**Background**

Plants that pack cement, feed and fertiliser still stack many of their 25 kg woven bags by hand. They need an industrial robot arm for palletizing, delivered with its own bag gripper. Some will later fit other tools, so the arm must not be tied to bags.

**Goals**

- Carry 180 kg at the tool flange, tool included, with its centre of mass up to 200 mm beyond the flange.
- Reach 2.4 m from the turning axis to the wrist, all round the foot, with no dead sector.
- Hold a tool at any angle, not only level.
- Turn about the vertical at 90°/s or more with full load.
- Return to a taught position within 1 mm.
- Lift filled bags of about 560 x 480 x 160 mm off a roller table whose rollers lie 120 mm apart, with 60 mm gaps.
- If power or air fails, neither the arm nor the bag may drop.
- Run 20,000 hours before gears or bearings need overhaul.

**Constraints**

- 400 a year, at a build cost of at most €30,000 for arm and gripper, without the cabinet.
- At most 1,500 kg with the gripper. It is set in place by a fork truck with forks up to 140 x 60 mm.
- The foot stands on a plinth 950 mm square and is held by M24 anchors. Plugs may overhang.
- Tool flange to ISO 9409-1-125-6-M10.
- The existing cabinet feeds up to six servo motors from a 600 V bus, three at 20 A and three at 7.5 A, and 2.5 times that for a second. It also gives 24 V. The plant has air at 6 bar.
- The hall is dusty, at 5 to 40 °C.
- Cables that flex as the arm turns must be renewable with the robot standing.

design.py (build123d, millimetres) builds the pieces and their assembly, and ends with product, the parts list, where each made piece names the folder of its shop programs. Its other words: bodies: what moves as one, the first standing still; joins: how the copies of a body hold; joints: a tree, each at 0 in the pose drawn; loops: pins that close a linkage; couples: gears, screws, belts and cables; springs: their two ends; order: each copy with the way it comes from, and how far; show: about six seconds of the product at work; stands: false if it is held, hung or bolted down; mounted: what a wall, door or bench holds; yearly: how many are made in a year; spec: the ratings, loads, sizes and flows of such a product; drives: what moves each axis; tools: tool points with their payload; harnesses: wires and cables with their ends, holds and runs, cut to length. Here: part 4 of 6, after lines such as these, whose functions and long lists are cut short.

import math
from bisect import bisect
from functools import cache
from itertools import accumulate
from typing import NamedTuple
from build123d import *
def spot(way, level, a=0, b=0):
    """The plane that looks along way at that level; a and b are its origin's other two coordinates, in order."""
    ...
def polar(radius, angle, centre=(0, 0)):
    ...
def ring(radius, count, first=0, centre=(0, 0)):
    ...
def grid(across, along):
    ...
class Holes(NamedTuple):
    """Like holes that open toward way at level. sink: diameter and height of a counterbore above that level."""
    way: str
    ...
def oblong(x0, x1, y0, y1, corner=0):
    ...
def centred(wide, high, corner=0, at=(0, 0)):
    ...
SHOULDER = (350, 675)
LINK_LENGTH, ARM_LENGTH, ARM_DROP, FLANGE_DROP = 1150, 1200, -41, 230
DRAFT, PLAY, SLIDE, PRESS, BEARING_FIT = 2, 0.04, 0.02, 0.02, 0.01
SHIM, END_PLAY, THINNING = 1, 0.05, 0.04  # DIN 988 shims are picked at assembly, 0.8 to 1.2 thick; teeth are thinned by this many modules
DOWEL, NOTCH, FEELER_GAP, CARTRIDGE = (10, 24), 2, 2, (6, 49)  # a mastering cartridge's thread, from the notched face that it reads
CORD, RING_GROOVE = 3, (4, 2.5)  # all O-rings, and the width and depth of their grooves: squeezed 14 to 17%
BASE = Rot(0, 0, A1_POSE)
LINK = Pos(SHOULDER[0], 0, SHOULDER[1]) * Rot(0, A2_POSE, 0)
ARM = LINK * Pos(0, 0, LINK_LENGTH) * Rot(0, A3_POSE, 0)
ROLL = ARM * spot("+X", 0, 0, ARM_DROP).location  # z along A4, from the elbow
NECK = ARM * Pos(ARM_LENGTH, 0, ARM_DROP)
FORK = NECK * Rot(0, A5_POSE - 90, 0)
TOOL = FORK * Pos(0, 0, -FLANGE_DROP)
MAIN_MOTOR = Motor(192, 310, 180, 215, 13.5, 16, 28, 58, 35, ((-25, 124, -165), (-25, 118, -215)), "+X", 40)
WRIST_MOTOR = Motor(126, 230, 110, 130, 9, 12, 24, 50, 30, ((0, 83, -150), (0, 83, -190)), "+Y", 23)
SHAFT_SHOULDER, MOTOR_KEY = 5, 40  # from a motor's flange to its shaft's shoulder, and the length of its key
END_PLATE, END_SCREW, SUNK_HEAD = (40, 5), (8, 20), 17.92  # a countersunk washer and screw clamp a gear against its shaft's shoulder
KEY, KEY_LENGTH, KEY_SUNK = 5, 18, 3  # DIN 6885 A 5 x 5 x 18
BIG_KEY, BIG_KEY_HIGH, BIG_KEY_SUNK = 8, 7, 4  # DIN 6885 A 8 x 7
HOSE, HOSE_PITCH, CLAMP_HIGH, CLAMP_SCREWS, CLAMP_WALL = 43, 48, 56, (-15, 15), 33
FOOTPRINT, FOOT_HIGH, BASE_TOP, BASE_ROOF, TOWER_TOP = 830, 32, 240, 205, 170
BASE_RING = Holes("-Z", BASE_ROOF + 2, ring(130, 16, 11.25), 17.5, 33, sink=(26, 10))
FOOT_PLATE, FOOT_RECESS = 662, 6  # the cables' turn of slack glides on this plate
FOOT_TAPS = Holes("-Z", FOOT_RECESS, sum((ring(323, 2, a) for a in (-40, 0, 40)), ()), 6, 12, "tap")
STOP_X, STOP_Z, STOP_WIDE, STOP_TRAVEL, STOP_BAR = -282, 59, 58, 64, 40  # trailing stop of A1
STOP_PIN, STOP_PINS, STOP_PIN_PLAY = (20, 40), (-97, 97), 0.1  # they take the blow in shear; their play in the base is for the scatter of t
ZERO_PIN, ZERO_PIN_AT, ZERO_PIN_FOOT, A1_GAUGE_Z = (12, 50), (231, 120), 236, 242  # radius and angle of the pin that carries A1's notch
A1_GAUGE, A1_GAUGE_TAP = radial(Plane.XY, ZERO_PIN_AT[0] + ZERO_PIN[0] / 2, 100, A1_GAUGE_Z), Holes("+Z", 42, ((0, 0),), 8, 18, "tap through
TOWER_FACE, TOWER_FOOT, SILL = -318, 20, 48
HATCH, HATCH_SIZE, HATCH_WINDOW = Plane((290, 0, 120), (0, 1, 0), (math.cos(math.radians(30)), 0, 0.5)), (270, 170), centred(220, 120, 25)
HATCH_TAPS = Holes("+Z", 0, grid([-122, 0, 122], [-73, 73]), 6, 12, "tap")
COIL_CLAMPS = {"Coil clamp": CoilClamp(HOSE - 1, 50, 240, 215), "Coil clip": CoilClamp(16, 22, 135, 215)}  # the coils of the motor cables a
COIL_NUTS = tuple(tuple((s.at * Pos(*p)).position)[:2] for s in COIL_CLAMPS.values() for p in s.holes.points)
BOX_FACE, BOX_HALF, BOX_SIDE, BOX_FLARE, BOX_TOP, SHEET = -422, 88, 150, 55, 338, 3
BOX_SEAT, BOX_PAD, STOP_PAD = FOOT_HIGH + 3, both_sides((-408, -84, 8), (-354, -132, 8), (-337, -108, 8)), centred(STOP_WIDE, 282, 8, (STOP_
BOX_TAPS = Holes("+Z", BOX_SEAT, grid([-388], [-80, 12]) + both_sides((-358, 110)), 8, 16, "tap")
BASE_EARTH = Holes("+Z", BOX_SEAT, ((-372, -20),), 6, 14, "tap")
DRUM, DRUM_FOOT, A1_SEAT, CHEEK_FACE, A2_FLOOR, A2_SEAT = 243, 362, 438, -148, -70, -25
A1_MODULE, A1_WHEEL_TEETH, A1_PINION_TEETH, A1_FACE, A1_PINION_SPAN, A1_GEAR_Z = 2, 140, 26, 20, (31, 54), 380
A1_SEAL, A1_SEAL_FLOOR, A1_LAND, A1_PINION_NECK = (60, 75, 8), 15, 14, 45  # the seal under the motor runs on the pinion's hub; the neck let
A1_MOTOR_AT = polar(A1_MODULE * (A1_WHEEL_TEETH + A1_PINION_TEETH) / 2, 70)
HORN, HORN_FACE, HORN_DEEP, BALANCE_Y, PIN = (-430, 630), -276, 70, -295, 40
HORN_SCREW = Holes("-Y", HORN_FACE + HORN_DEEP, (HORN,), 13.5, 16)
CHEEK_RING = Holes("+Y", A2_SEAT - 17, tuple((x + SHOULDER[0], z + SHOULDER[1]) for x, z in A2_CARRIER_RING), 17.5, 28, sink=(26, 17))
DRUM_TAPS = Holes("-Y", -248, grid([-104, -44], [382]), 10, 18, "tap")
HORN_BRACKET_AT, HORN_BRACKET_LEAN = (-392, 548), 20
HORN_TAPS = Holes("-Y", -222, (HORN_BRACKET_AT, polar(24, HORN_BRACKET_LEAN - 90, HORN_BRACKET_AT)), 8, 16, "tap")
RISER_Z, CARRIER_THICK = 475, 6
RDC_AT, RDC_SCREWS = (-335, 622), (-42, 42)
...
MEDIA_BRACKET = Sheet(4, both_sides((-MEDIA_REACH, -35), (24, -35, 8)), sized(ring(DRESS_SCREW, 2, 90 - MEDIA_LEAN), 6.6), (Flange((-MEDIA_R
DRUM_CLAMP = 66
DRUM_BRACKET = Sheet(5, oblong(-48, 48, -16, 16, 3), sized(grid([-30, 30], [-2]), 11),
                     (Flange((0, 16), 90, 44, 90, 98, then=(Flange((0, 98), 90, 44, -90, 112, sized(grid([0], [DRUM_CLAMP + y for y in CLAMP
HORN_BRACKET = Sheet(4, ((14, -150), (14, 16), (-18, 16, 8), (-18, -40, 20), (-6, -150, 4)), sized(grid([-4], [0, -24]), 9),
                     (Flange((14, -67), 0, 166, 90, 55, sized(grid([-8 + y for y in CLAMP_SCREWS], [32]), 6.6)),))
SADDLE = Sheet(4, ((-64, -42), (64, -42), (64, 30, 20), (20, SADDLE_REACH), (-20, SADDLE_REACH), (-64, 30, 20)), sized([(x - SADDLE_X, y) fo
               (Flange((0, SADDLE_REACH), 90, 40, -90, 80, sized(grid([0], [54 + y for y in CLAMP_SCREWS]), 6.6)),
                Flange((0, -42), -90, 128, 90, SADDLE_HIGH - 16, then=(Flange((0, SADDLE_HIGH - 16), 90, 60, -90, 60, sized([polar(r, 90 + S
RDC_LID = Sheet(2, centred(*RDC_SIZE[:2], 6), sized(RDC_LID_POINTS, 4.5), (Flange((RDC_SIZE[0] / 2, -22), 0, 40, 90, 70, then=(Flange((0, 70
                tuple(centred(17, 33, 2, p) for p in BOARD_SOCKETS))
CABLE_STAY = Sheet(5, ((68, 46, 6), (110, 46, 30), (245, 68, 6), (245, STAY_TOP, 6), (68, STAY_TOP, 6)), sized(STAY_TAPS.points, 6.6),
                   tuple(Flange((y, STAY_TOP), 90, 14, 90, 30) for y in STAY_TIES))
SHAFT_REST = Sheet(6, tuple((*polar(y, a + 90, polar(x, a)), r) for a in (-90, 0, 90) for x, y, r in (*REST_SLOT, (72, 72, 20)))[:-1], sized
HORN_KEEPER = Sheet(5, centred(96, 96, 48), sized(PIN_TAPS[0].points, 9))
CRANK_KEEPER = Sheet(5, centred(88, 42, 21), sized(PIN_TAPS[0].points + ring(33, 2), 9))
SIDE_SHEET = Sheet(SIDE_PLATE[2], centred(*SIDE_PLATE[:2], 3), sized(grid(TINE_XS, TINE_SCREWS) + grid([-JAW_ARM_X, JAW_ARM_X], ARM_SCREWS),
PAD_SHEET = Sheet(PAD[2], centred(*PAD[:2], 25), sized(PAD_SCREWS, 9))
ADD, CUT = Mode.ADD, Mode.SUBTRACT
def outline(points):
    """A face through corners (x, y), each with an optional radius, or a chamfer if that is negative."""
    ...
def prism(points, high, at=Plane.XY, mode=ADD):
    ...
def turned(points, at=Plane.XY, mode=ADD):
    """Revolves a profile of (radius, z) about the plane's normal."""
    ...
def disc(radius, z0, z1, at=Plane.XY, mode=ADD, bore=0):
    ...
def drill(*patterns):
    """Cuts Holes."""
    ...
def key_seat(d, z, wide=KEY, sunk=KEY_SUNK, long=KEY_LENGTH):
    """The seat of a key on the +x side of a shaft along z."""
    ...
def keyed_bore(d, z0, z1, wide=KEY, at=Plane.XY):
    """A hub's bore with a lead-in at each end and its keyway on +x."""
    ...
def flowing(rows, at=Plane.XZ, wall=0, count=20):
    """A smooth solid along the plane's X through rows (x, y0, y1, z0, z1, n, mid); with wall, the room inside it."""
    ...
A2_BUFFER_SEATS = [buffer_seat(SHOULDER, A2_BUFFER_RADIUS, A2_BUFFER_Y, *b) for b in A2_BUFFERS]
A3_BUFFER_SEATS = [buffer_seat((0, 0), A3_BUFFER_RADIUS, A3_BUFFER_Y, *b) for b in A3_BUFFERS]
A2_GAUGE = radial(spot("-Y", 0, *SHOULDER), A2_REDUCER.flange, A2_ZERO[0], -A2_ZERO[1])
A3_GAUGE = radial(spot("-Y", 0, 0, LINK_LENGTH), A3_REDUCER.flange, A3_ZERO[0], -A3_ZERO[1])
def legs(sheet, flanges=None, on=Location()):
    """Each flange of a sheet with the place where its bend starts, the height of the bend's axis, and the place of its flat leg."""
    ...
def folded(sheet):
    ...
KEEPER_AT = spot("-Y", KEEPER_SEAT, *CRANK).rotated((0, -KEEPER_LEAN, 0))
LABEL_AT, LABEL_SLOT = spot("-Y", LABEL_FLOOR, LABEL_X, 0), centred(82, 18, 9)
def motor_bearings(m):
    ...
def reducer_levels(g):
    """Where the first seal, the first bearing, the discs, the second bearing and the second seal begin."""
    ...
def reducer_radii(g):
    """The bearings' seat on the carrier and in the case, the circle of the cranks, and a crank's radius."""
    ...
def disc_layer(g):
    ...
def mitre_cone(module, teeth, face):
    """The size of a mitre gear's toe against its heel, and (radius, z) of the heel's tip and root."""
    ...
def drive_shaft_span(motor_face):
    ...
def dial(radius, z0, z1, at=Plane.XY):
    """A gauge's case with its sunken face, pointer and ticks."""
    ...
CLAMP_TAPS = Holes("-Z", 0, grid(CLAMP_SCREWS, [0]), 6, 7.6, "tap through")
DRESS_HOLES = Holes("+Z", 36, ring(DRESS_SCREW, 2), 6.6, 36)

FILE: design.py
@cache
def make_trunnion_block():
    with BuildPart() as block:
        prism(TRUNNION_RIM, TRUNNION_THICK, Plane.XY.offset(-TRUNNION_THICK / 2))
        with Locations(TRUNNION_AT):
            Hole(TRUNNION_BUSH / 2)
        drill(TRUNNION_TAPS)
    return block.part


@cache
def make_jaw_shaft():
    r, half = (JAW_SHAFT - SLIDE) / 2, JAW_ARM_X + JAW_THICK / 2 + 6
    with BuildPart() as shaft:
        turned([(0, -half), (r, -half, -1), (r, half, -1), (0, half)])
        for z, long in JAW_KEYS:
            key_seat(JAW_SHAFT, z, BIG_KEY, BIG_KEY_SUNK, long + BIG_KEY)
    return shaft.part


LEVER_ANGLE = math.degrees(math.atan2(LEVER_TIP[1] - JAW[1], LEVER_TIP[0] - JAW[0]))


@cache
def make_jaw_arm():
    with BuildPart() as arm:
        prism(JAW_ARM_RIM, JAW_THICK, Plane.XY.offset(-JAW_THICK / 2))
        keyed_bore(JAW_SHAFT, -JAW_THICK / 2 - 1, JAW_THICK / 2 + 1, BIG_KEY, Plane.XY.rotated((0, 0, LEVER_ANGLE)))
        drill(*JAW_ARM_HOLES, ARM_SET_SCREW)
    return arm.part


@cache
def make_jaw_lever():
    with BuildPart() as lever:
        prism(LEVER_RIM, LEVER_HUB, Plane.XY.offset(-LEVER_HUB / 2))
        for way, s in (("+Z", 1), ("-Z", -1)):
            prism(LEVER_STEP, LEVER_HUB, spot(way, s * LEVER_THICK / 2), CUT)
        keyed_bore(JAW_SHAFT, -LEVER_HUB / 2 - 1, LEVER_HUB / 2 + 1, BIG_KEY)
        drill(*LEVER_HOLES, LEVER_SET_SCREW)
    return lever.part


@cache
def make_side_plate():
    return folded(SIDE_SHEET)


def make_pad():
    return folded(PAD_SHEET)


TINE_HOLES = (Holes("+Y", TINE_SECTION[1] / 2, grid([0], [z - SIDE_PLATE[1] / 2 for z in TINE_SCREWS]), 8, TINE_SECTION[1], "tap through"),)


@cache
def make_tine():
    with BuildPart() as tine:
        with BuildLine(Plane.YZ):
            knee = [polar(TINE_BEND, -k * TINE_ANGLE / 2, (-TINE_BEND, -TINE_DROP)) for k in range(3)]
            Line((0, 0), knee[0])
            ThreePointArc(*knee)
            Line(knee[2], polar(TINE_REACH, -90 - TINE_ANGLE, knee[2]))
        with BuildSketch():
            Rectangle(*TINE_SECTION)
        sweep()
        drill(*TINE_HOLES)
    return tine.part


AIR_PORTS = ((46, 0, 29), (14, 49, 151))


@cache
def make_jaw_cylinder():
    """Pivots about x on the trunnions of its front flange; its tail points along +z."""
    with BuildPart() as cylinder:
        turned([(0, 12), (38, 12), (38, 38), (35, 38), (35, 140), (38, 140), (38, 162, -2), (0, 162)])
        prism(centred(90, 78, 16), 24, Plane.XY.offset(-12))
        disc((TRUNNION_PIN - PLAY) / 2, -65, 65, spot("+X", 0))
        for x, y, z in AIR_PORTS:
            disc(6, -14, 0, spot("+X", x, y, z))
        turned([(0, 36), (9, 36), (9, 57, -1), (4, 57), (4, 68, -1), (0, 68)], spot("+Y", 0, 0, AIR_PORTS[1][2]))  # the throttle on its tail
        turned([(0, -12), (10.05, -12), (10.05, 36), (31.5, 36), (31.5, 52 + AIR_STROKE), (0, 52 + AIR_STROKE)], mode=CUT)
    return cylinder.part


@cache
def make_jaw_piston():
    with BuildPart() as rod:
        turned([(0, -24), (10, -24), (10, 34 + AIR_STROKE), (31.45, 34 + AIR_STROKE), (31.45, 50 + AIR_STROKE), (0, 50 + AIR_STROKE)])
        prism([(-12, -AIR_REACH - 13, 11), (12, -AIR_REACH - 13, 11), (12, -21), (-12, -21)], 39.6, spot("+X", -19.8))
        prism(centred(17, 30), 60, spot("-Z", -31), CUT)
        disc(6, -20, 20, spot("+X", 0, 0, -AIR_REACH), CUT)
    return rod.part


PAD_CYLINDER_TAPS = Holes("+Z", -TOP_PLATE[2], PAD_MOUNT, 8, 14, "tap")

PAD_PISTON_TAPS = Holes("-Z", PAD_TOP, PAD_SCREWS, 8, 12, "tap")
PAD_SWITCH_TAPS = Holes("-Y", -21, grid([-17, 17], [-183, -205]), 5, 10, "tap")
UNIT_TAPS = Holes("+Z", 0, VALVE_SCREWS, 6, 12, "tap")
VALVE_PORTS = [(x, s * 80, z) for s in (1, -1) for x, z in ((-14, -20), (14, -20), (-14, -46))]


@cache
def make_pad_cylinder():
    end = PAD_TOP + 18
    with BuildPart() as cylinder:
        prism(centred(108, 42, 4), -TOP_PLATE[2] - end, Plane.XY.offset(end))
        turned([(0, end), (8.05, end), (8.05, end + 20), (16, end + 20), (16, end + 32 + PAD_STROKE), (0, end + 32 + PAD_STROKE)], mode=CUT)
        for x, _ in PAD_SWITCH_TAPS.points[::2]:  # slots for the switches
            prism(oblong(x - 1.5, x + 1.5, end, -TOP_PLATE[2]), 3, spot("-Y", PAD_SWITCH_TAPS.level + 2), CUT)
        drill(Holes("-Z", end, PAD_SCREWS, 16.1, 188), PAD_CYLINDER_TAPS, PAD_SWITCH_TAPS)
    return cylinder.part


@cache
def make_pad_piston():
    top = PAD_TOP + 50 + PAD_STROKE
    with BuildPart() as slide:
        prism(centred(106, 40, 4), 16, Plane.XY.offset(PAD_TOP))
        turned([(0, PAD_TOP), (8, PAD_TOP), (8, top - 12), (15.95, top - 12), (15.95, top), (0, top)])
        for x, y in PAD_SCREWS:
            disc(8, 0, 200, spot("+Z", PAD_TOP, x, y))
        drill(PAD_PISTON_TAPS)
    return slide.part


@cache
def make_valve_terminal():
    with BuildPart() as valves:
        prism(centred(60, 160, 4), 88, spot("-Z", 0))
        dial(17, -2, 30, spot("-Y", -80, 10, -66))
        drill(UNIT_TAPS)
    return valves.part


@cache
def make_sensor_box():
    with BuildPart() as box:
        prism(centred(48, 160, 5), 86, spot("-Z", 0))
        drill(UNIT_TAPS)
    return box.part


@cache
def make_bag():
    top = SIDE_Z + SIDE_PLATE[1] / 2
    knee = (SIDE_Y - SIDE_PLATE[2] - TINE_SECTION[1] / 2 - TINE_BEND, top - TINE_DROP)
    heel = polar(TINE_BEND - TINE_SECTION[1] / 2, -TINE_ANGLE, knee)
    inner, outer = polar(TINE_REACH + 10, -90 - TINE_ANGLE, heel), polar(40, 90 - TINE_ANGLE, heel)
    rows = [(x, -w, w, low, high, 3, -432) for x, w, low, high in ((-248, 215, -440, -424), (-205, 232, -478, -378), (-110, 240, -503, -346),
                                                                  (30, 241, -498, BAG_TOP), (170, 240, -500, -346), (265, 232, -474, -378), (312, 215, -440, -424))]
    with BuildPart() as bag:
        add(flowing(rows, Plane.XY))
        with Locations(*[(x - 10, 0, 0) for x in TINE_XS]):  # it sags between the tines
            add([Solid.extrude(spot("+X", 0) * outline([(s * y, z) for y, z in (inner, outer, (outer[0], -560), (inner[0], -560))]), (20, 0, 0)) for s in (1, -1)], mode=CUT)
    return bag.part


# ======== Where each copy sits, and the order of assembly ========
PLACES, BODIES, JOINS = {}, {"base": []}, []
FLIP = Rot(180, 0, 0)


def on(frame, *where):
    return frame * spot(*where).location


def way_of(frame, x=0, y=0, z=1):
    return tuple((frame * Pos(x, y, z)).position - frame.position)


def point(frame, x=0, y=0, z=0):
    return tuple((frame * Pos(x, y, z)).position)


def copies(piece, body, *places, **joined):
    """Records copies of a piece on a body, with their joins (press="Shaft-1"), and gives their names."""
    known = PLACES.setdefault(piece, [])
    names = [f"{piece}-{len(known) + k + 1}" for k in range(len(places))]
    known += places
    BODIES.setdefault(body, []).extend(names)
    JOINS.extend([name, other, how] for name in names for how, other in joined.items())
    return names


def last(piece):
    return f"{piece}-{len(PLACES[piece])}"


def step(names, frame, travel):
    """The copies come along the frame's z, from as far as travel, which may be negative."""
    return {"put": names, "from": way_of(frame, z=math.copysign(1, travel)), "travel": abs(travel)}


def led(names, frame, *moves):
    """The copies are led in by several moves, listed from their place outward."""
    return {"put": names, "path": [way_of(frame, *move) for move in moves]}


def put(piece, body, at, travel=0, **joined):
    places = at if isinstance(at, list) else [at]
    names = copies(piece, body, *places, **joined)
    return step(names, places[0], travel) if travel else {"put": names}


def screws(size, body, frame, holes, lift=0, beyond=2):
    return put(size, body, [frame * p.location for p in holes.planes(lift)], int(size.rpartition("x")[2]) + beyond)


def set_screw(body, frame, hole, shaft, centre=0):
    """A set screw whose tip bears on a shaft of that diameter, whose axis lies at the level centre."""
    return put("Set screw M6x8", body, frame * hole.planes(centre + (shaft - SLIDE) / 2 + 8 - abs(hole.level))[0].location, 20)


def o_ring(body, frame, seal, travel=0):
    return put(f"O-ring {seal.bore}", body, frame * Pos(0, 0, seal.z - seal.face * (RING_GROOVE[1] - CORD / 2)), travel or 10 * seal.face)


def oil_plugs(body, frame, patterns):
    return [put("Oil plug", body, [frame * p.location for p in h.planes()], 15) for h in patterns if h.fine]


def group(name, frame, travel, *steps):
    return {"group": name, "steps": list(steps)}, step([f"@{name}"], frame, travel)


def keys(body, shaft, d, *zs, piece="Key 5x5", sunk=KEY_SUNK, **joined):
    return step(copies(piece, body, *[shaft * Pos(d / 2 - sunk, 0, z) for z in zs], **joined), on(shaft, "+X", 0), 10)


def shim(size, body, at, travel):
    return put(f"Shim {size}", body, at, travel)


def dowels(size, body, frame, points, z, travel, seat):
    return put("Dowel {}x{}".format(*size), body, [frame * Pos(x, y, z) for x, y in points], travel, press=seat)


def cartridge(body, at):
    return put("Mastering cartridge", body, at, 45)


def held_cartridge(body, at, holder, seat):
    """A block on its two dowels, and the cartridge that is screwed home in it."""
    return (dowels(HOLDER_PIN, body, at, holder.dowels, -HOLDER_PIN[1] / 2, 20, seat), put(holder.piece, body, at, 20),
            screws("Screw M6x16", body, at, Holes("+Z", HOLDER_THICK, holder.screws, 6.6, HOLDER_THICK)), cartridge(body, at * Pos(0, 0, -holder.reach)))


def mitre_gear(piece, body, apex, seat, shaft, bore=CROSS_BEARING[0], size="17x24"):
    """A shim against the shoulder that lies at seat from the cones' apex, then a key and the gear."""
    key = led(keys(body, apex, bore, seat + MITRE_KEY - MITRE_SEAT)["put"], apex, (4, 0, 0), (0, 0, -30))
    return shim(size, body, apex * Pos(0, 0, seat - SHIM), -30), key, put(piece, body, apex, -30, press=shaft)


def end_clamp(body, at):
    """The washer and screw that draw a gear, whose outer face is z = 0, against its shaft's shoulder."""
    return put("Shaft end plate", body, at, 10), put("Shaft end screw", body, at * Pos(0, 0, END_PLATE[1]), 25)


def bearing(kind, turning, standing, at, travel, shaft=None, seat=None):
    inner = copies(f"{kind} inner ring", turning, at, **({"press": shaft} if shaft else {}))
    return step(inner + copies(f"{kind} outer ring", standing, at, **({"press": seat} if seat else {})), at, travel)


def motor(kind, m, body, rotor, at, screw, turn=0):
    """A motor, pushed in along its shaft, and its four screws."""
    parts = (copies(f"{kind} motor housing", body, at) + copies(f"{kind} motor stator", body, at) + copies(f"{kind} motor rotor", rotor, at * Rot(0, 0, turn))
             + copies(f"{kind} motor bearing", body, *[at * Pos(0, 0, z) for z in motor_bearings(m)])
             + copies(f"{kind} motor brake", body, at * Pos(0, 0, -0.85 * m.length)) + copies(f"{kind} motor resolver", body, at * Pos(0, 0, -0.96 * m.length)))
    return step(parts, at, -70), screws(screw, body, at, Holes("-Z", -m.flange, ring(m.circle / 2, 4, 45), m.hole, m.flange))


def reducer(kind, g, case, carrier, drive, seal=0, axis=None, shaft=None):
    """The parts of a reducer; case, carrier and drive are each (body, place)."""
    levels, (body, at) = reducer_levels(g), carrier
    return (copies(f"{kind} reducer case", *case) + copies(f"{axis or kind} reducer carrier", *carrier) + copies(f"{shaft or kind} reducer input", *drive)
            + copies(f"{kind} reducer bearing", case[0], *[case[1] * Pos(0, 0, z) for z in levels[1::2]])
            + copies(f"{kind} reducer seal", case[0], case[1] * Pos(0, 0, levels[seal]))
            + copies(f"{kind} reducer disc", body, *[at * Pos(0, 0, levels[2] + k * 2 * disc_layer(g)) * Rot(0, 0, 180 * k) for k in (0, 1)])
            + copies(f"{kind} reducer crank", body, *[at * Pos(x, y, levels[2]) for x, y in ring(reducer_radii(g)[2], 3)]))


def twin_clamp(body, name, thick, size):
    """A hose clamp on a wall of that thickness, screwed from behind."""
    fitted = put("Twin clamp" if name in POWER_SIDE else "Twin guide", body, CLAMPS[name], 10 if name in CARRIER_CLAMPS else 120)
    CLAMP_COPIES[name] = fitted["put"][0]
    return fitted, screws(size, body, CLAMPS[name], CLAMP_TAPS, thick)


def carrier_clamp(name):
    """A clamp on the cable carrier, with an insert for the thin signal bundle."""
    bore = on(CLAMPS[name], "-Y", 13, -POWER_SIDE[name] * HOSE_PITCH / 2, CLAMP_HIGH / 2)
    return *twin_clamp("column", name, CARRIER_THICK, "Button screw M6x12"), put("Clamp insert", "column", bore, 60, press=CLAMP_COPIES[name])


def in_mesh(driver, driven, teeth, contact):
    """The place of a gear, turned to show a gap to the tooth of a like gear at their point of contact."""
    angles, tangents = [], []
    for at in (driver, driven):
        x, y, _ = (at.inverse() * contact).position
        angles.append(math.degrees(math.atan2(y, x)))
        tangents.append(Vector(way_of(at, -y, x, 0)))
    return driven * Rot(0, 0, (angles[1] - math.copysign(1, tangents[0].dot(tangents[1])) * angles[0] - 180 / teeth) % (360 / teeth))


def leg_of(sheet, k=-1):
    return list(legs(sheet))[k][3]


WORLD = Location()
A1_AT, A2_AT, A3_AT = Pos(0, 0, BASE_TOP), on(WORLD, "-Y", A2_FLOOR, *SHOULDER), on(ARM, "+Y", ELBOW_SEAT)
A4_AT, A5_AT, A6_AT = ROLL * Pos(0, 0, NECK_FOOT) * FLIP, on(FORK, "+Y", NECK_HALF), on(FORK, "-Z", A6_FACE)
A2_CASE_AT = on(LINK, "-Y", A2_FLOOR)
MOTOR_AT = {1: Plane((*A1_MOTOR_AT, A1_SEAT), (0, -1, 0), (0, 0, -1)).location,
            2: on(WORLD, "-Y", A2_SEAT, *SHOULDER) * Rot(0, 0, 180), 3: on(ARM, "-Y", A3_SEAT),
            **{k: ROLL * Pos(*SHAFT_AT[k], A4_SEAT if k == 4 else ARM_REAR) * Rot(0, 0, -90) for k in (4, 5, 6)}}
A1_MESH = 70 - 180 / A1_PINION_TEETH  # the pinion shows the wheel a gap
PANEL = on(BASE, "+X", BOX_FACE)
OUTSIDE = {p: PANEL * Pos(*p) * Rot(0, 180, 0) for p in (MOTOR_SOCKET, DATA_SOCKET, AIR_SOCKET, TOOL_SOCKET, SPARE_SOCKET, EARTH_STUD)}
EARTH_BAR_AT = PANEL * Pos(*EARTH_STUD, SHEET)
RAIL_AT, LID_AT = BASE * Pos(0, 0, RAIL_Z), BASE * Pos(0, 0, BOX_TOP - SHEET)
SCREEN_CLAMP_AT = RAIL_AT * Pos(*SCREEN_AT, SHEET)
BONDS = {"base": BASE * BASE_EARTH.planes(SHEET)[0].location, "screen": SCREEN_CLAMP_AT * SCREEN_EARTH.planes()[0].location,
         "link": LINK * LINK_EARTH.planes()[0].location, "lid": LID_AT * Pos(*LID_EARTH) * FLIP}
RDC = on(WORLD, "+Y", RDC_TAPS.level, *RDC_AT)
DRUM_BRACKET_AT = on(WORLD, "-Y", DRUM_TAPS.level, -74, 384)
HORN_BRACKET_ON = on(WORLD, "-Y", HORN_TAPS.level, *HORN_BRACKET_AT) * Rot(0, 0, HORN_BRACKET_LEAN) * Pos(4, 0)
SADDLE_AT = on(ARM, "+Z", SADDLE_TAPS.level, SADDLE_X, 0)
CARRIER_AT = on(WORLD, "-Y", -CLAMP_HIGH / 2)
CLAMPS = {"carrier": CARRIER_AT * leg_of(CABLE_CARRIER) * Pos(0, CARRIER_REACH, CARRIER_THICK) * Rot(0, 0, 90 + CARRIER_SKEW),
          "mouth": CARRIER_AT * Pos(*MOUTH_CLAMP) * Rot(0, 0, MOUTH_LEAN) * FLIP, "riser": on(WORLD, "+Y", -CLAMP_HIGH / 2, 0, RISER_Z) * Rot(0, 0, 180),
          "horn": HORN_BRACKET_ON * leg_of(HORN_BRACKET) * Pos(-8, 32) * Rot(0, 180, 0), "drum": DRUM_BRACKET_AT * leg_of(DRUM_BRACKET) * Pos(0, DRUM_CLAMP, DRUM_BRACKET.thick) * Rot(0, 0, -90),
          **{name: on(LINK, "+Y", y, 0, pad[0]) * Rot(0, 0, 180) for name, y, pad in zip(("low", "high"), LINK_CLAMP_Y, LINK_PADS)},
          "saddle": SADDLE_AT * leg_of(SADDLE) * Pos(0, 32, 4) * Rot(0, 0, SADDLE_SKEW - 90),
          "return": SADDLE_AT * leg_of(SADDLE, 0) * Pos(0, 54, 4) * Rot(0, 0, 90)}
CLAMP_COPIES, CARRIER_CLAMPS = {}, ("carrier", "mouth")
POWER_SIDE = {"carrier": 1, "mouth": -1, "riser": 1, "horn": -1, "drum": 1, "low": -1, "saddle": -1, "return": -1}
CAP_AT = A5_AT * Pos(0, 0, HAND_REDUCER.flange_span[1])
MEDIA_AT = on(ARM, "+Y", DRESS_TAPS.level, DRESS_X, ARM_DROP) * Rot(0, 0, MEDIA_LEAN)
BUS_AT, UNION_AT = (MEDIA_AT * leg_of(MEDIA_BRACKET) * Pos(x, y, MEDIA_BRACKET.thick) for x, y in MEDIA_SOCKETS)
DRESS_CLAMPS = (on(ARM, "+Y", DRESS_TAPS.level + MEDIA_BRACKET.thick, DRESS_X, ARM_DROP) * Rot(0, 0, -90), CAP_AT * Pos(0, 0, CAP_HIGH) * Rot(0, 0, CAP_LEAN),
                on(TOOL, "+X", BEAM_X + BEAM_SIZE[0] / 2, *DRESS_AT) * Rot(0, 0, 180 - DRESS_LEAN))


def pedestal_steps():
    wheel = A1_AT * Rot(0, 0, 70)
    tube = A1_AT * BASE * Pos(0, 0, -9)
    gearing = [{"put": reducer("A1", A1_REDUCER, ("column", A1_AT), ("base", A1_AT * BASE), ("A1 wheel", wheel))},
               put("A1 wheel", "A1 wheel", wheel * Pos(0, 0, A1_GEAR_Z - BASE_TOP), 30, press="A1 reducer input-1"),
               *group("cable tube", tube, -220, put("Cable tube", "base", tube), o_ring("base", tube, TUBE_SEAL, 200)), screws("Screw M6x16", "base", tube, CABLE_TUBE_HOLES[0]),
               o_ring("column", A1_AT, *A1_REDUCER.case_rings, 80), *oil_plugs("column", A1_AT, A1_REDUCER.case_holes),
               put("Zero pin", "column", Rot(0, 0, ZERO_PIN_AT[1]) * Pos(ZERO_PIN_AT[0], 0, ZERO_PIN_FOOT), -55, press="A1 reducer case-1")]
    yield from group("pedestal", WORLD, 50,
                     put("Column", "column", WORLD), put("Tube seal", "column", Pos(0, 0, DRUM_FOOT + 55) * FLIP, 70, press="Column-1"),
                     *group("A1 gearing", WORLD, -120, *gearing), screws("Screw M16x55", "column", A1_AT, A1_REDUCER.case_holes[0]),
                     put("Shear bush", "column", [Pos(x, y, LUG_LEVELS[1] - LUG_BUSH[2] / 2) for x, y in LUG_POINTS], -30, press="A1 reducer case-1"),
                     put("Stop lug", "column", WORLD, -60), screws("Screw M16x55", "column", WORLD, STOP_LUG_HOLES[0]),
                     put("Base", "base", BASE, -100), screws("Screw M16x55", "base", BASE, BASE_RING),
                     *group("cable carrier", WORLD, -500, put("Cable carrier", "column", CARRIER_AT), *[fitted for name in CARRIER_CLAMPS for fitted in carrier_clamp(name)]),
                     *twin_clamp("column", "riser", CLAMP_WALL, "Painted screw M6x40"),
                     *group("foot plate", WORLD, -70, put("Foot plate", "base", BASE * Pos(0, 0, FOOT_RECESS - FOOT_SHEET.thick)),
                            put("Clinch nut M5", "base", [BASE * Pos(x, y, FOOT_RECESS - FOOT_SHEET.thick) * FLIP for x, y in COIL_NUTS], 5, press="Foot plate-1"),
                            *[fitted for name, s in COIL_CLAMPS.items() for fitted in (put(name, "base", BASE * s.at, 10), screws(f"Bright screw M5x{s.high // 2 + 5}", "base", BASE * s.at, s.holes))]),
                     screws("Button screw M6x12", "base", BASE, FOOT_TAPS, FOOT_SHEET.thick))
    stop = BASE * Pos(STOP_X, 0, TOWER_TOP)
    behind = on(BASE, "-X", 0), 200
    ends = [on(stop, way, s * (STOP_LONG / 2 - STOP_WALL), 0, STOP_Z) for way, s in (("+Y", -1), ("-Y", 1))]
    yield from (step(copies("Stop bracket", "base", stop), *behind), dowels(STOP_PIN, "base", stop, STOP_BRACKET_PINS.points, -STOP_PIN[1] / 2, 55, "Stop bracket-1"),
                screws("Screw M16x40", "base", stop, STOP_BRACKET_HOLES[0]), step(copies("Stop slider", "stop", stop), *behind), step(copies("Crush tube", "base", *ends), *behind),
                step(copies("Stop buffer", "base", *[at * Pos(0, 0, CRUSH_TUBE[2]) for at in ends], press="Stop bar-1"), *behind),
                put("Stop bar", "base", on(stop, "+Y", -STOP_LONG / 2, 0, STOP_Z), STOP_LONG + 5),
                put("Stop pin", "base", [stop * p.location for p in STOP_BRACKET_HOLES[1].planes(-(STOP_WIDE + STOP_TIE[1]) / 2)], 65, press="Stop bracket-1"))
    fitted, screwed = motor("Main", MAIN_MOTOR, "column", "A1 rotor", MOTOR_AT[1], "Screw M12x35", -90 - A1_MESH)
    pinion = Pos(*A1_MOTOR_AT, A1_SEAT - SHAFT_SHOULDER) * Rot(0, 0, A1_MESH) * FLIP
    yield put("A1 pinion seal", "column", MOTOR_AT[1] * Pos(0, 0, A1_SEAL_FLOOR - A1_SEAL[2]), -30, press="Column-1")
    yield from group("A1 motor", WORLD, 80, {"put": fitted["put"]}, put("A1 pinion", "A1 rotor", pinion, 60),
                     *end_clamp("A1 rotor", pinion * Pos(0, 0, A1_PINION_SPAN[1])))  # sealant under the washer shuts the keyway
    yield screwed
    yield from oil_plugs("column", WORLD, [COLUMN_OIL])
    for seat in A2_BUFFER_SEATS:
        yield put("Buffer", "column", seat.location, 15)
    yield cartridge("base", BASE * A1_GAUGE.location)


def link_steps():
    clamps = []
    for name, lift in (("high", 1), ("low", 12)):
        fitted, screwed = twin_clamp("link", name, CLAMP_WALL, "Painted screw M6x40")
        clamps += [led(fitted["put"], LINK, (0, lift, 0), (0, 0, -1100)), screwed]
    gear = reducer("A2", A2_REDUCER, ("link", A2_CASE_AT), ("column", A2_AT), ("A2 rotor", MOTOR_AT[2] * Pos(0, 0, INPUT_GAP)))
    yield from group("link arm", A2_AT, 200, put("Link arm", "link", LINK), *clamps, cartridge("link", LINK * A3_GAUGE.location),
                     *group("A2 gearing", A2_AT, -60, {"put": gear}, o_ring("link", A2_CASE_AT, *A2_REDUCER.case_rings, 30), o_ring("column", A2_AT, FACE_SEAL, -50),
                            *oil_plugs("link", A2_CASE_AT, A2_REDUCER.case_holes)),
                     screws("Screw M12x50", "link", A2_CASE_AT, A2_REDUCER.case_holes[0]))
    yield screws("Screw M16x50", "column", WORLD, CHEEK_RING)
    yield cartridge("column", A2_GAUGE.location)
    yield put("Input seal", "column", MOTOR_AT[2] * Pos(0, 0, 10), -30, press="Column-1")
    yield from motor("Main", MAIN_MOTOR, "column", "A2 rotor", MOTOR_AT[2], "Screw M12x35")


def drive_shaft(axis):
    """A drive tube with a disc coupling pinned to each end, and the set screw that then fixes it on the motor's key."""
    face, body, piece = A4_SEAT if axis == 4 else ARM_REAR, f"A{axis} rotor", "Short drive shaft" if axis == 4 else "Long drive shaft"
    rear, front = (ROLL * Pos(*SHAFT_AT[axis], z) for z in drive_shaft_span(face))
    steps = [put(piece, body, rear)]
    for coupling, at in (("Motor coupling", rear), ("Wrist coupling", front * FLIP)):
        steps += [put(coupling, body, at, -40, press=last(piece)), dowels(DRIVE_PIN, body, on(at, "+Y", 0, 0, DRIVE_SEAT / 2), [(0, 0)], -DRIVE_PIN[1] / 2, 45, last(coupling))]
    return {"group": f"A{axis} drive shaft", "steps": steps}, screws("Set screw M6x6", body, rear, HUB_SCREW)


def forearm_steps():
    plate = ROLL * Pos(*SHAFT_AT[4], A4_SEAT)
    gear = reducer("A3", A3_REDUCER, ("arm", A3_AT), ("link", on(LINK, "+Y", ELBOW_SEAT, 0, LINK_LENGTH)), ("A3 rotor", MOTOR_AT[3] * Pos(0, 0, INPUT_GAP)))
    shaft, fixed = drive_shaft(4)
    steps = [put("Forearm", "arm", ARM),
             {"group": "A4 motor", "steps": [put("Motor plate", "arm", plate), put("Motor gasket", "arm", plate * Pos(0, 0, A4_PLATE), 10, glue="Motor plate-1"),
                                             *motor("Wrist", WRIST_MOTOR, "arm", "A4 rotor", MOTOR_AT[4], "Screw M8x25", 90)]},
             led(["@A4 motor"], ARM, (-30, 0, 0), (0, 200, 0)), put("Fitted screw", "arm", [plate * p.location for p in MOTOR_PLATE_HOLES[1].planes()], 45),
             shaft, step(["@A4 drive shaft"], ROLL, ARM_NOSE - A4_SEAT), {**fixed, "travel": 50},
             screws("Button screw M8x16", "arm", plate, MOTOR_PLATE_HOLES[2])]
    for axis in (5, 6):
        inward = -math.copysign(3, SHAFT_AT[axis][1])
        way = (0, 0, -7), (0, inward, 0), (0, 0, -225), (-17, -inward, 0), (0, 0, -400), (17, 0, 0), (0, 0, -330)  # the coupling is led round the niche
        fitted, screwed = motor("Wrist", WRIST_MOTOR, "arm", f"A{axis} rotor", MOTOR_AT[axis], "Screw M8x25", 90)
        shaft, fixed = drive_shaft(axis)
        steps += [{"group": f"A{axis} motor", "steps": [{"put": fitted["put"]}, shaft, step([f"@A{axis} drive shaft"], ROLL, 50), fixed]},
                  led([f"@A{axis} motor"], ROLL, *way), screwed]
    steps += [put("Shaft rest", "arm", ROLL * Pos(0, 0, REST_Z), 30), screws("Screw M6x16", "arm", ARM, REST_TAPS, SHAFT_REST.thick),
              *group("A3 gearing", A3_AT, -280, {"put": gear}, put("Input seal", "arm", A3_AT * Pos(0, 0, A3_REDUCER.case_span[1]) * FLIP, -230, press="A3 reducer case-1"),
                     o_ring("link", A3_AT, FACE_SEAL), *oil_plugs("arm", A3_AT, A3_REDUCER.case_holes)),
              screws("Screw M10x50", "arm", A3_AT, A3_REDUCER.case_holes[0]),
              *motor("Main", MAIN_MOTOR, "arm", "A3 rotor", MOTOR_AT[3], "Screw M12x35")]
    yield from group("forearm", A3_AT, 150, *steps, *[put("Buffer", "arm", ARM * seat.location, 15) for seat in A3_BUFFER_SEATS])
    yield screws("Painted screw M12x55", "link", LINK, ELBOW_RING)


def cross_shaft(body, at, carrier):
    """A cross shaft of A6 in its sleeve, with the mitre gear on its inner end."""
    shaft, name, washer = put("Cross shaft", body, at), last("Cross shaft"), at * Pos(0, 0, CROSS_END)
    yield from group(body, at, 90, shaft, bearing("NJ203", body, "fork", at * Pos(0, 0, MITRE_SEAT), -40, name), *mitre_gear("Small mitre gear", body, at, MITRE_SEAT, name),
                     put("Cross sleeve", "fork", carrier, 90), o_ring("fork", carrier, SLEEVE_SEAL, -70), bearing("NJ203", body, "fork", at * Pos(0, 0, CROSS_SHOULDERS[1]), 40, name))
    yield screws("Screw M6x16", "fork", carrier, SLEEVE_HOLES[0])
    yield keys(body, at, CROSS_BEARING[0], CROSS_KEYS[1])
    yield put("Cross gear", body, at * Pos(0, 0, -NEAR_CHEEK), 30, press=name)
    yield from (put("End washer", body, washer, 10), put("Button screw M6x12", body, washer * Pos(0, 0, 2), 15))


def pinion_shaft(axis):
    """A wrist pinion, whose shim is picked and whose two bearings are pressed on at the bench; it then slides into the bearing plate."""
    body, at = f"A{axis} pinion", ROLL * Pos(*SHAFT_AT[axis])
    return group(f"{body} shaft", at, -140, put(body, body, at), bearing("6002", body, "arm", at * Pos(0, 0, PLATE_BACK), 20, last(body)),
                 shim("15x21", body, at * Pos(0, 0, CASE_FLOOR), -60), bearing("6002", body, "arm", at * Pos(0, 0, CASE_FLOOR - SMALL_BEARING[2]), -60, last(body)))

def wrist_steps():
    along = lambda z, axis=None: ROLL * Pos(*SHAFT_AT.get(axis, (0, 0)), z)
    apex, quarter = along(ARM_LENGTH) * FLIP, Rot(0, 0, 90)
    lower = on(FORK, "-Y", 0, 0, -CROSS_DROP)
    a5_input = in_mesh(apex, on(NECK, "+Y", 0), BIG_MITRE[1], NECK * Pos(-1, 1, 0))
    upper_shaft = in_mesh(apex, on(NECK, "-Y", 0), SMALL_MITRE[1], NECK * Pos(-1, -1, 0))
    lower_shaft = in_mesh(upper_shaft, lower, CROSS_TEETH, FORK * Pos(0, 0, -CROSS_DROP / 2))
    a6_input = in_mesh(lower_shaft, on(FORK, "-Z", -CROSS_DROP), SMALL_MITRE[1], FORK * Pos(0, -1, -CROSS_DROP - 1))
    toe, _, root = mitre_cone(*BIG_MITRE)
    inner = group("A6 centre shaft", ROLL, 430, put("A6 shaft", "A6 shaft", ROLL), *mitre_gear("Small mitre gear", "A6 shaft", apex, MITRE_SEAT, "A6 shaft-1"))
    steps = [put("Wrist neck", "neck", NECK), bearing("6911", "fork", "neck", on(NECK, "-Y", -SLEEVE_END), 20, "Cross sleeve-1", "Wrist neck-1"),
             put("Fork seal", "neck", on(NECK, "+Y", -NECK_HALF), -20, press="Wrist neck-1"), *oil_plugs("neck", NECK, NECK_PORTS),
             put("Rating plate", "neck", NECK * LABEL_AT.location, 15), screws("Screw M4x6", "neck", NECK, LABEL_TAPS, 2),
             *group("wrist shafts", ROLL, -230, put("A5 tube", "A5 tube", ROLL), put("Needle bearing", "A5 tube", along(TUBE_END - NEEDLE_WIDE), 20, press="A5 tube-1"),
                    bearing("6007", "A5 tube", "neck", along(TUBE_SHOULDERS[1]), 50, "A5 tube-1"),
                    *mitre_gear("Mitre pinion", "A5 tube", apex, PINION_SEAT, "A5 tube-1", TUBE_BEARING[0], "35x45"),
                    put("Neck sleeve", "neck", ROLL, -350), bearing("6007", "A5 tube", "neck", along(NECK_SLEEVE[0]), -200, "A5 tube-1"),
                    put("Circlip", "A5 tube", along(NECK_SLEEVE[0] - CIRCLIP), -180), *inner),
             shim("70x90", "neck", along(NECK_SLEEVE[0] - SHIM), -220),
             *group("A4 gearing", ROLL, -230, {"put": reducer("A4", A4_REDUCER, ("arm", A4_AT), ("neck", A4_AT), ("A4 wheel", along(NECK_FOOT) * quarter * FLIP))},
                    o_ring("neck", A4_AT, FACE_SEAL), o_ring("arm", A4_AT, *A4_REDUCER.case_rings), *oil_plugs("arm", A4_AT, A4_REDUCER.case_holes)),
             *[led(copies("Painted screw M8x25", "neck", *[NECK * p.location for p in NECK_RING.planes() if p.origin.Y * s > 0]), NECK, (34, 0, 0), (0, 150 * s, 0)) for s in (1, -1)],
             dowels(PLATE_PIN, "arm", ROLL, [polar(*PLATE_PIN_AT)], (PLATE_BACK + CASE_END - PLATE_PIN[1]) / 2, -30, "A4 reducer case-1"), put("Bearing plate", "arm", ROLL, -110),
             screws("Screw M6x16", "arm", ROLL, BEARING_PLATE_HOLES[0]), o_ring("arm", ROLL, PLATE_SEAL, -100),
             put("A4 wheel", "A4 wheel", along(WHEEL_AT[4]) * quarter, -90, press="A4 reducer input-1"), *pinion_shaft(4),
             keys("A5 tube", ROLL, *TUBE_KEYS[0]), put("A5 wheel", "A5 tube", along(WHEEL_AT[5]), -70, press="A5 tube-1"),
             *pinion_shaft(5), put("Thrust bearing", "A6 shaft", along(WHEEL_AT[6] + WHEEL_WIDE), -50),
             keys("A6 shaft", ROLL, WHEEL_BORE[6], CENTRE_KEYS[0]), put("A6 wheel", "A6 shaft", along(WHEEL_AT[6]), -50, press="A6 shaft-1"),
             *pinion_shaft(6), shim("15x21", "A6 shaft", along(CASE_FLOOR), -60),
             bearing("6002", "A6 shaft", "arm", along(CASE_FLOOR - SMALL_BEARING[2]), -60, "A6 shaft-1"),
             put("Gear case", "arm", ROLL, -150),
             screws("Screw M8x100", "arm", ROLL, GEAR_CASE_HOLES[1]), *oil_plugs("arm", ROLL, GEAR_CASE_HOLES),
             put("Pinion seal", "arm", [along(ARM_NOSE - 7, axis) for axis in (4, 5, 6)], -40, press="Gear case-1")]
    yield dowels(GUIDE_PIN, "arm", ROLL, GUIDE_RING, ARM_NOSE - GUIDE_SUNK, 25, "Forearm-1")
    yield from group("wrist", ROLL, 60, *steps)
    yield screws("Bright screw M8x180", "arm", A4_AT, A4_REDUCER.case_holes[0])
    yield put("Wrist fork", "fork", FORK, -200)
    yield from group("A5 gearing", A5_AT, 100, {"put": reducer("Hand", HAND_REDUCER, ("fork", A5_AT), ("neck", on(NECK, "+Y", NECK_HALF)), ("A5 input", a5_input * Pos(0, 0, NECK_HALF)), 0, "A5", "A5")},
                     dowels(DOWEL, "neck", on(NECK, "+Y", NECK_HALF), A5_DOWEL, -DOWEL[1] / 2, -25, "A5 reducer carrier-1"),
                     shim("25x35", "A5 input", a5_input * Pos(0, 0, A5_STUB[1] - SHIM), -30), put("Mitre wheel", "A5 input", a5_input, -30),
                     *end_clamp("A5 input", a5_input * Pos(0, 0, toe * root[1]) * FLIP),
                     o_ring("neck", A5_AT, FACE_SEAL, -40), o_ring("fork", A5_AT, HAND_REDUCER.case_rings[0], 20))
    yield screws("Screw M8x65", "neck", on(NECK, "+Y", NECK_HALF), A5_REDUCER.carrier_holes[0])
    yield from (put("Wrist cap", "fork", CAP_AT, 30), screws("Painted screw M6x30", "fork", CAP_AT, CAP_HOLES[0]), *oil_plugs("fork", CAP_AT, CAP_HOLES))
    yield from group("A6 gearing", A6_AT, 90, {"put": reducer("Hand", HAND_REDUCER, ("fork", A6_AT), ("tool", A6_AT), ("A6 input", a6_input * Pos(0, 0, -A6_FACE - CROSS_DROP)), 4, "A6")},
                     dowels(DOWEL, "tool", TOOL, FLANGE_DOWEL, FLANGE_HIGH - DOWEL[1] / 2, -25, "A6 reducer carrier-1"),
                     *mitre_gear("Small mitre gear", "A6 input", a6_input, MITRE_SEAT, "Hand reducer input-1"), o_ring("fork", A6_AT, HAND_REDUCER.case_rings[1], -60),
                     o_ring("tool", A6_AT, *A6_REDUCER.carrier_rings))
    yield screws("Painted screw M6x25", "fork", A6_AT, HAND_REDUCER.case_holes[0])
    yield from cross_shaft("upper cross shaft", upper_shaft, on(FORK, "-Y", 0))
    yield from cross_shaft("lower cross shaft", lower_shaft, lower)
    cover = on(FORK, "-Y", NEAR_CHEEK)  # its machined joint takes liquid sealant
    yield from (put("Wrist cover", "fork", cover, 40), screws("Painted screw M6x30", "fork", cover, COVER_HOLES),
                *oil_plugs("fork", cover, [COVER_PLUGS]), *oil_plugs("fork", FORK, [FORK_PORTS]),
                *group("dowelled flange", TOOL, -20, put("Tool flange", "tool", TOOL), dowels(DOWEL, "tool", TOOL, TOOL_DOWEL, -10, -25, "Tool flange-1")),
                screws("Screw M8x20", "tool", TOOL, TOOL_FLANGE_HOLES[0]))
    yield from held_cartridge("arm", on(ROLL, "+X", HOLDER_FLAT, 0, A4_ZERO) * Rot(0, 0, -90), HOLDERS[4], "A4 reducer case-1")
    for axis, at in FORK_HOLDERS.items():
        yield from held_cartridge("fork", FORK * at, HOLDERS[axis], "Wrist fork-1")


def counterbalance_steps():
    eye_at = lambda z: BALANCE * Plane((0, 0, z), (0, 0, 1), (-1, 0, 0)).location
    posts = [BALANCE * Plane((0, 0, PORT_Z), (-s, 0, 0), (0, s, 0)).location for s in (1, -1)]
    rod = BALANCE * Pos(0, 0, BALANCE_LENGTH - ROD_EYE_REACH - ROD_LONG)
    piston, race, bellows = rod * Pos(0, 0, -PISTON_LONG), Pos(0, 0, -EYE_BEARING[2] / 2), BALANCE * Pos(0, 0, HEAD_SPAN[1])
    horn_pin, crank_pin = on(WORLD, "-Y", HORN_FACE - EYE_BEARING[2] - HORN_SPACER[2], *HORN) * Rot(0, 0, 90), LINK * KEEPER_AT.location
    ports = [[at * h.planes()[0].location for h in POST_HOLES[y]] for at, y in zip(posts, (DIAL_Y, FILLER_Y))]
    yield put("Horn pin", "column", horn_pin, 80)
    yield screws("Screw M12x35", "column", horn_pin, HORN_PIN_TAP, HORN_SCREW.depth, 260)
    built, hung = group("counterbalance", horn_pin, 200,  # bottom, head and posts are MIG welded in a jig, clocked to the tightened eye
                     put("Barrel", "cylinder", BALANCE), put("Barrel bottom", "cylinder", BALANCE, -20, weld="Barrel-1"),
                     put("Cylinder head", "cylinder", BALANCE, 30, weld="Barrel-1"),
                     put("Gauge post", "cylinder", posts[0], 20, weld="Cylinder head-1"), put("Filler post", "cylinder", posts[1], 20, weld="Cylinder head-1"),
                     step(copies("Cylinder eye", "cylinder", eye_at(0) * Rot(0, 0, 180)), BALANCE, -30), screws("Set screw M6x6", "cylinder", eye_at(0) * Rot(0, 0, 180), EYE_LOCK),
                     put("Breather", "cylinder", BALANCE * BREATHER_TAP.planes()[0].location, 15),
                     *group("piston", BALANCE, 360, put("Piston rod", "rod", rod), put("Piston", "rod", piston, -30), set_screw("rod", piston, PISTON_LOCK, ROD_THREAD),
                            put("Piston seal", "rod", piston * Pos(0, 0, PISTON_GROOVE[1][0]), -25)),
                     *group("gland", BALANCE, 160, put("Gland", "cylinder", BALANCE), o_ring("cylinder", BALANCE, GLAND_SEAL, -25),
                            put("Rod seal", "cylinder", BALANCE * Pos(0, 0, ROD_GROOVE[1]) * FLIP, 15, press="Gland-1"), put("Rod wiper", "cylinder", BALANCE * Pos(0, 0, GLAND_FACE - WIPER[2]), 15, press="Gland-1")),
                     screws("Screw M8x25", "cylinder", BALANCE, GLAND_HOLES[0]),
                     *group("bellows", BALANCE, 130, put("Bellows", "cylinder", bellows, press="Gland-1"),
                            put("Gland clip", "cylinder", bellows * Pos(0, 0, GLAND_CLIP[1]), -15, clamp="Bellows-1")),
                     put("Rod clip", "rod", bellows * Pos(0, 0, ROD_CLIP[1]), 45),  # it squeezes the narrow cuff, and so carries it along with the rod
                     step(copies("Rod eye", "rod", eye_at(BALANCE_LENGTH)), BALANCE, 30), screws("Set screw M6x6", "rod", eye_at(BALANCE_LENGTH), EYE_LOCK),
                     bearing("Eye bearing", "column", "cylinder", eye_at(0) * race, 50, seat="Cylinder eye-1"),
                     bearing("Eye bearing", "link", "rod", eye_at(BALANCE_LENGTH) * race, 50, seat="Rod eye-1"),
                     put("Accumulator", "cylinder", [p[1] for p in ports], 15), put("Gauge", "cylinder", ports[0][2], 15), put("Filling valve", "cylinder", ports[1][2], 15))
    yield from (built, {**hung, "turn": {"at": tuple(HORN_AT), "axis": (0, 1, 0), "angle": 12}})
    yield put("Support ring", "column", horn_pin * Pos(0, 0, -HORN_SPACER[2]), 10)
    yield from (put("Horn keeper", "column", horn_pin, 10), screws("Bright screw M8x20", "column", horn_pin, PIN_TAPS[0], HORN_KEEPER.thick),
                put("Crank pin", "link", crank_pin, 170), put("Crank keeper", "link", crank_pin, 25),
                put("Bright screw M8x20", "link", [crank_pin * Pos(x, y, CRANK_KEEPER.thick) for x, y, _ in CRANK_KEEPER.holes], 25))


def fitting_steps():
    for piece, sheet, body, at, names, size, frame, taps in (("Drum bracket", DRUM_BRACKET, "column", DRUM_BRACKET_AT, ["drum"], "Bright screw M10x20", WORLD, DRUM_TAPS),
                                                             ("Horn bracket", HORN_BRACKET, "column", HORN_BRACKET_ON, ["horn"], "Bright screw M8x16", WORLD, HORN_TAPS),
                                                             ("Hose saddle", SADDLE, "arm", SADDLE_AT, ["saddle", "return"], "Screw M8x16", ARM, SADDLE_TAPS)):
        clamps = [s for name in names for s in twin_clamp(body, name, sheet.thick, f"Screw M6x{2 * sheet.thick + 2}")]
        yield from group(piece.lower(), at, 40, put(piece, body, at), *clamps)
        yield screws(size, body, frame, taps, sheet.thick)
    yield put("Cable stay", "arm", on(ARM, "+X", ARM_REAR - CABLE_STAY.thick), -20)
    yield screws("Screw M6x16", "arm", ARM, STAY_TAPS, CABLE_STAY.thick)
    yield from group("media bracket", MEDIA_AT, 30, put("Media bracket", "arm", MEDIA_AT), put("Bus socket", "arm", BUS_AT, 20), put("Air bulkhead", "arm", UNION_AT, 20),
                     put("Panel nut", "arm", [at * Pos(0, 0, -MEDIA_BRACKET.thick - 4) for at in (BUS_AT, UNION_AT)], -20))
    for body, at, size in zip(("arm", "fork"), DRESS_CLAMPS, ("Screw M6x50", "Screw M6x45")):
        yield from (put("Single clamp", body, at, 20), screws(size, body, at, DRESS_HOLES))
    yield from (put("Converter box", "column", RDC, 30), screws("Screw M6x16", "column", RDC, RDC_HOLES[0]),
                put("Converter board", "column", RDC * Pos(0, 0, BOARD_Z), 30), screws("Screw M3x8", "column", RDC, RDC_HOLES[1], BOARD_THICK),
                put("Converter gasket", "column", RDC * Pos(0, 0, GASKET_Z), 30), put("Converter lid", "column", RDC * Pos(0, 0, RDC_SIZE[2]), 30), screws("Screw M4x10", "column", RDC, RDC_HOLES[2], RDC_LID.thick))
    round_ones = [OUTSIDE[p] for p in (DATA_SOCKET, TOOL_SOCKET, AIR_SOCKET, SPARE_SOCKET)]
    wall = on(BASE * Pos(TOWER_FACE - WALL_GAP - SHEET, 0, TOWER_FOOT) * Rot(0, DRAFT, 0), "+X", 0, 0, -TOWER_FOOT)
    rail_ends = [RAIL_AT * leg * Pos(*f.holes[0][:2]) for f, _, _, leg in legs(SCREEN_RAIL)]
    rail = group("screen rail", BASE, 300, put("Screen rail", "base", RAIL_AT),
                 *[put("Clinch nut M5", "base", at, 5, press="Screen rail-1") for at in (*(end * Pos(0, 0, SHEET) for end in rail_ends), [RAIL_AT * Pos(*p) * FLIP for p in SCREEN_NUTS])],
                 put("Screen clamp", "base", SCREEN_CLAMP_AT, 10), screws("Bright screw M5x65", "base", SCREEN_CLAMP_AT, SCREEN_HOLES))
    yield from group("connection box", PANEL, -150, put("Connection box", "base", PANEL), put("Box floor", "base", BASE * Pos(0, 0, BOX_SEAT), -20, weld="Connection box-1"),
                     put("Clinch nut M4", "base", [PANEL * Pos(x, y, SHEET) for x, y in MOTOR_SOCKET_SCREWS], 5, press="Connection box-1"),
                     put("Box wall", "base", wall, 40, weld="Connection box-1"), put("Wall gasket", "base", wall * Pos(0, 0, SHEET), 40, glue="Box wall-1"),
                     *rail, *[put("Button screw M5x10", "base", end * Pos(0, 0, -SHEET) * FLIP, 12) for end in rail_ends],
                     led(copies("Earth bar", "base", EARTH_BAR_AT), PANEL, (0, 0, 20), (0, 220, 0)),
                     led(copies("Earth screw", "base", EARTH_BAR_AT * Pos(0, 0, EARTH_BAR[2])), PANEL, (0, 0, 30), (0, 220, 0)), put("Earth nut", "base", OUTSIDE[EARTH_STUD], 25),
                     put("Motor socket", "base", OUTSIDE[MOTOR_SOCKET], 60), screws("Screw M4x10", "base", PANEL, Holes("-Z", -4, MOTOR_SOCKET_SCREWS, 4.5, 4)),
                     put("Round socket", "base", round_ones[:2], 20), put("Air bulkhead", "base", round_ones[2], 20), put("Blanking plug", "base", round_ones[3], 20),
                     put("Panel nut", "base", [at * Pos(0, 0, -SHEET - 4) for at in round_ones], -20))
    yield screws("Screw M8x16", "base", BASE, BOX_TAPS, SHEET, BOX_TOP)
    for name, body in (("base", "base"), ("screen", "base"), ("link", "link")):
        yield from (put("Toothed washer", body, BONDS[name], BOX_TOP), put("Bright screw M6x16", body, BONDS[name] * Pos(0, 0, TOOTHED_WASHER[2] + RING_LUG), BOX_TOP))


def closing_steps():
    hatch = BASE * HATCH.offset(WALL_GAP).location
    yield from group("hatch", hatch, 30, put("Hatch cover", "base", hatch), put("Hatch gasket", "base", hatch * Pos(0, 0, -FOAM), -20, glue="Hatch cover-1"))
    yield screws("Screw M6x16", "base", hatch, HATCH_TAPS, SHEET)
    lid = LID_AT
    sides, studs = [[lid * leg * Pos(x, y) for x, y, _ in f.holes] for f, _, _, leg in legs(BOX_LID)], [lid * Pos(x, y) for x, y in LID_STUDS]
    yield {"group": "box lid", "steps": [put("Box lid", "base", lid), *[put("Clinch nut M5", "base", [at * FLIP for at in side], 5, press="Box lid-1") for side in sides],
                                         put("Lid gasket", "base", lid * Pos(0, 0, -FOAM), -30, glue="Box lid-1"),
                                         put("Clinch stud", "base", BONDS["lid"] * Pos(0, 0, -SHEET), -20, press="Box lid-1"), put("Toothed washer", "base", BONDS["lid"], 20),
                                         put("Stud nut", "base", BONDS["lid"] * Pos(0, 0, TOOTHED_WASHER[2] + RING_LUG), 20),
                                         put("Earth screw", "base", [at * FLIP for at in studs], 25), put("Earth nut", "base", [at * Pos(0, 0, SHEET) for at in studs], 25)]}
    yield led(["@box lid"], BASE, (0, 0, 23.5), (-300, 0, 0))
    for side in sides:
        yield put("Button screw M5x10", "base", [at * Pos(0, 0, 2 * SHEET) for at in side], 12)


JAWS = {"far": TOOL, "near": TOOL * Rot(0, 0, 180)}
AIR_AT = Plane((0, *TRUNNION), (-1, 0, 0), (0, *polar(1, AIR_TILT))).location

def jaw_steps(side):
    at, jaw = JAWS[side], f"{side} jaw"
    across_at = lambda x: on(at, "+X", x, *JAW)
    bar, shaft, plate = at * Pos(0, JAW[0], BAR_TOP), across_at(0) * Rot(0, 0, LEVER_ANGLE), on(at, "-Y", SIDE_Y, 0, SIDE_Z)
    steps = [put("Jaw shaft", jaw, shaft), keys(jaw, shaft, JAW_SHAFT, 0, piece="Lever key", sunk=BIG_KEY_SUNK), put("Jaw lever", jaw, shaft, 250), set_screw(jaw, shaft, LEVER_SET_SCREW, JAW_SHAFT)]
    for s, way in ((1, "+X"), (-1, "-X")):
        steps += [*group(f"{side} block {way}", across_at(0), 60 * s, put("Bearing block", "tool", across_at(s * BLOCK_X)),
                         put("Jaw bush", "tool", on(at, way, s * (BLOCK_X + 12), *JAW), 30, press=last("Bearing block"))),
                  keys(jaw, shaft, JAW_SHAFT, s * JAW_ARM_X, piece="Key 8x7", sunk=BIG_KEY_SUNK), put("Jaw arm", jaw, across_at(s * JAW_ARM_X), 30 * s),
                  set_screw(jaw, across_at(s * JAW_ARM_X), ARM_SET_SCREW, JAW_SHAFT)]
    steps += [put("Side plate", jaw, plate, 20), screws("Button screw M8x25", jaw, plate, Holes("+Z", SIDE_PLATE[2], grid([-JAW_ARM_X, JAW_ARM_X], ARM_SCREWS), 9, 6)),
              step(copies("Tine", jaw, *[at * Pos(x, SIDE_Y - SIDE_PLATE[2] - TINE_SECTION[1] / 2, SIDE_Z + SIDE_PLATE[1] / 2) for x in TINE_XS]), plate, 20),
              screws("Button screw M8x16", jaw, plate, Holes("-Z", 0, grid(TINE_XS, TINE_SCREWS), 9, 6))]
    cylinder = [{"put": copies("Jaw cylinder", f"{side} cylinder", at * AIR_AT) + copies("Jaw piston", f"{side} piston", at * AIR_AT)}]
    for s, way in ((1, "-X"), (-1, "+X")):
        cylinder += group(f"{side} trunnion {way}", across_at(0), 30 * s, put("Trunnion block", "tool", on(bar, "+X", s * TRUNNION_X)),
                          put("Trunnion bush", "tool", on(at, way, s * (TRUNNION_X - TRUNNION_THICK / 2), *TRUNNION), 25, press=last("Trunnion block")))
    from_below = lambda xs, ys: screws("Screw M8x25", "tool", bar, Holes("-Z", -BAR_SIZE[2], grid(xs, ys), 9, BAR_SIZE[2]))
    yield from (put("Jaw bar", "tool", bar, -20), from_below([-BEAM_X, BEAM_X], [0]),
                *group(f"{side} jaw drive", at * AIR_AT * Rot(20, 0, 0), 200, *cylinder), from_below([-TRUNNION_X, TRUNNION_X], BLOCK_SCREWS))
    yield from group(jaw, at, -200, *steps)
    yield put("Jaw stop", "tool", [bar * Pos(s * BLOCK_X, 0, JAW_STOP_HIGH / 2) * Rot(0, 90 - 90 * s, 0) for s in (1, -1)], 20)
    yield screws("Screw M8x55", "tool", bar, Holes("+Z", JAW_STOP_HIGH, grid([-BLOCK_X, BLOCK_X], BLOCK_SCREWS), 9, 42))
    yield led(copies("Clevis pin", f"{side} piston", on(at, "+X", 19.8, *LEVER_TIP)), at, (60, 0, 0), (0, 0, -180), (400, 0, 0))
    yield led(copies("Lock nut", f"{side} piston", on(at, "-X", -20.2, *LEVER_TIP)), at, (-20, 0, 0), (0, 0, -180), (-400, 0, 0))


VALVES, SENSORS = TOOL * Pos(VALVE_X, 0, -TOP_PLATE[2]), TOOL * Pos(-VALVE_X, 0, -TOP_PLATE[2])


def gripper_steps():
    steps = [put("Top plate", "tool", TOOL), put("Beam", "tool", [TOOL * Rot(0, 0, a) * Pos(BEAM_X, 0) for a in (0, 180)], -20), screws("Screw M8x35", "tool", TOOL, TOP_PLATE_HOLES[2])]
    for k, x in ((1, BEAM_X), (2, -BEAM_X)):
        steps += [put("Beam cap", "tool", on(TOOL, way, s * BEAM_SIZE[1] / 2, x, BAR_TOP + BEAM_SIZE[2] / 2), 15, press=f"Beam-{k}") for s, way in ((1, "+Y"), (-1, "-Y"))]
    steps += [step(copies("Pad cylinder", "tool", TOOL) + copies("Pad piston", "pad", TOOL), TOOL, -20), screws("Screw M8x25", "tool", TOOL, TOP_PLATE_HOLES[3]),
              screws("Button screw M5x10", "tool", TOOL, PAD_SWITCH_TAPS),
              put("Valve terminal", "tool", VALVES, -100), put("Sensor box", "tool", SENSORS, -100), screws("Screw M6x25", "tool", TOOL, TOP_PLATE_HOLES[4]),
              put("Single clamp", "tool", DRESS_CLAMPS[2], 20), screws("Screw M6x45", "tool", DRESS_CLAMPS[2], DRESS_HOLES)]
    yield from group("gripper frame", TOOL, -30, *steps)
    yield screws("Screw M10x25", "tool", TOOL, TOP_PLATE_HOLES[0])
    for side in JAWS:
        yield from jaw_steps(side)
    yield led(copies("Pad", "pad", TOOL * Pos(0, 0, PAD_TOP - PAD[2])), TOOL, (0, 0, -10), (550, 0, 0))
    yield screws("Button screw M8x16", "pad", TOOL, PAD_PISTON_TAPS, PAD[2], 260)


ORDER = [*pedestal_steps(), *link_steps(), *forearm_steps(), *wrist_steps(), *counterbalance_steps(), *fitting_steps(), *gripper_steps(), *closing_steps()]
ORDER.append({"put": copies("Bag", "tool", TOOL), "path": [(0, 0, 60), (700, 0, 0)]})  # it only lies on the tines, and drops when they open
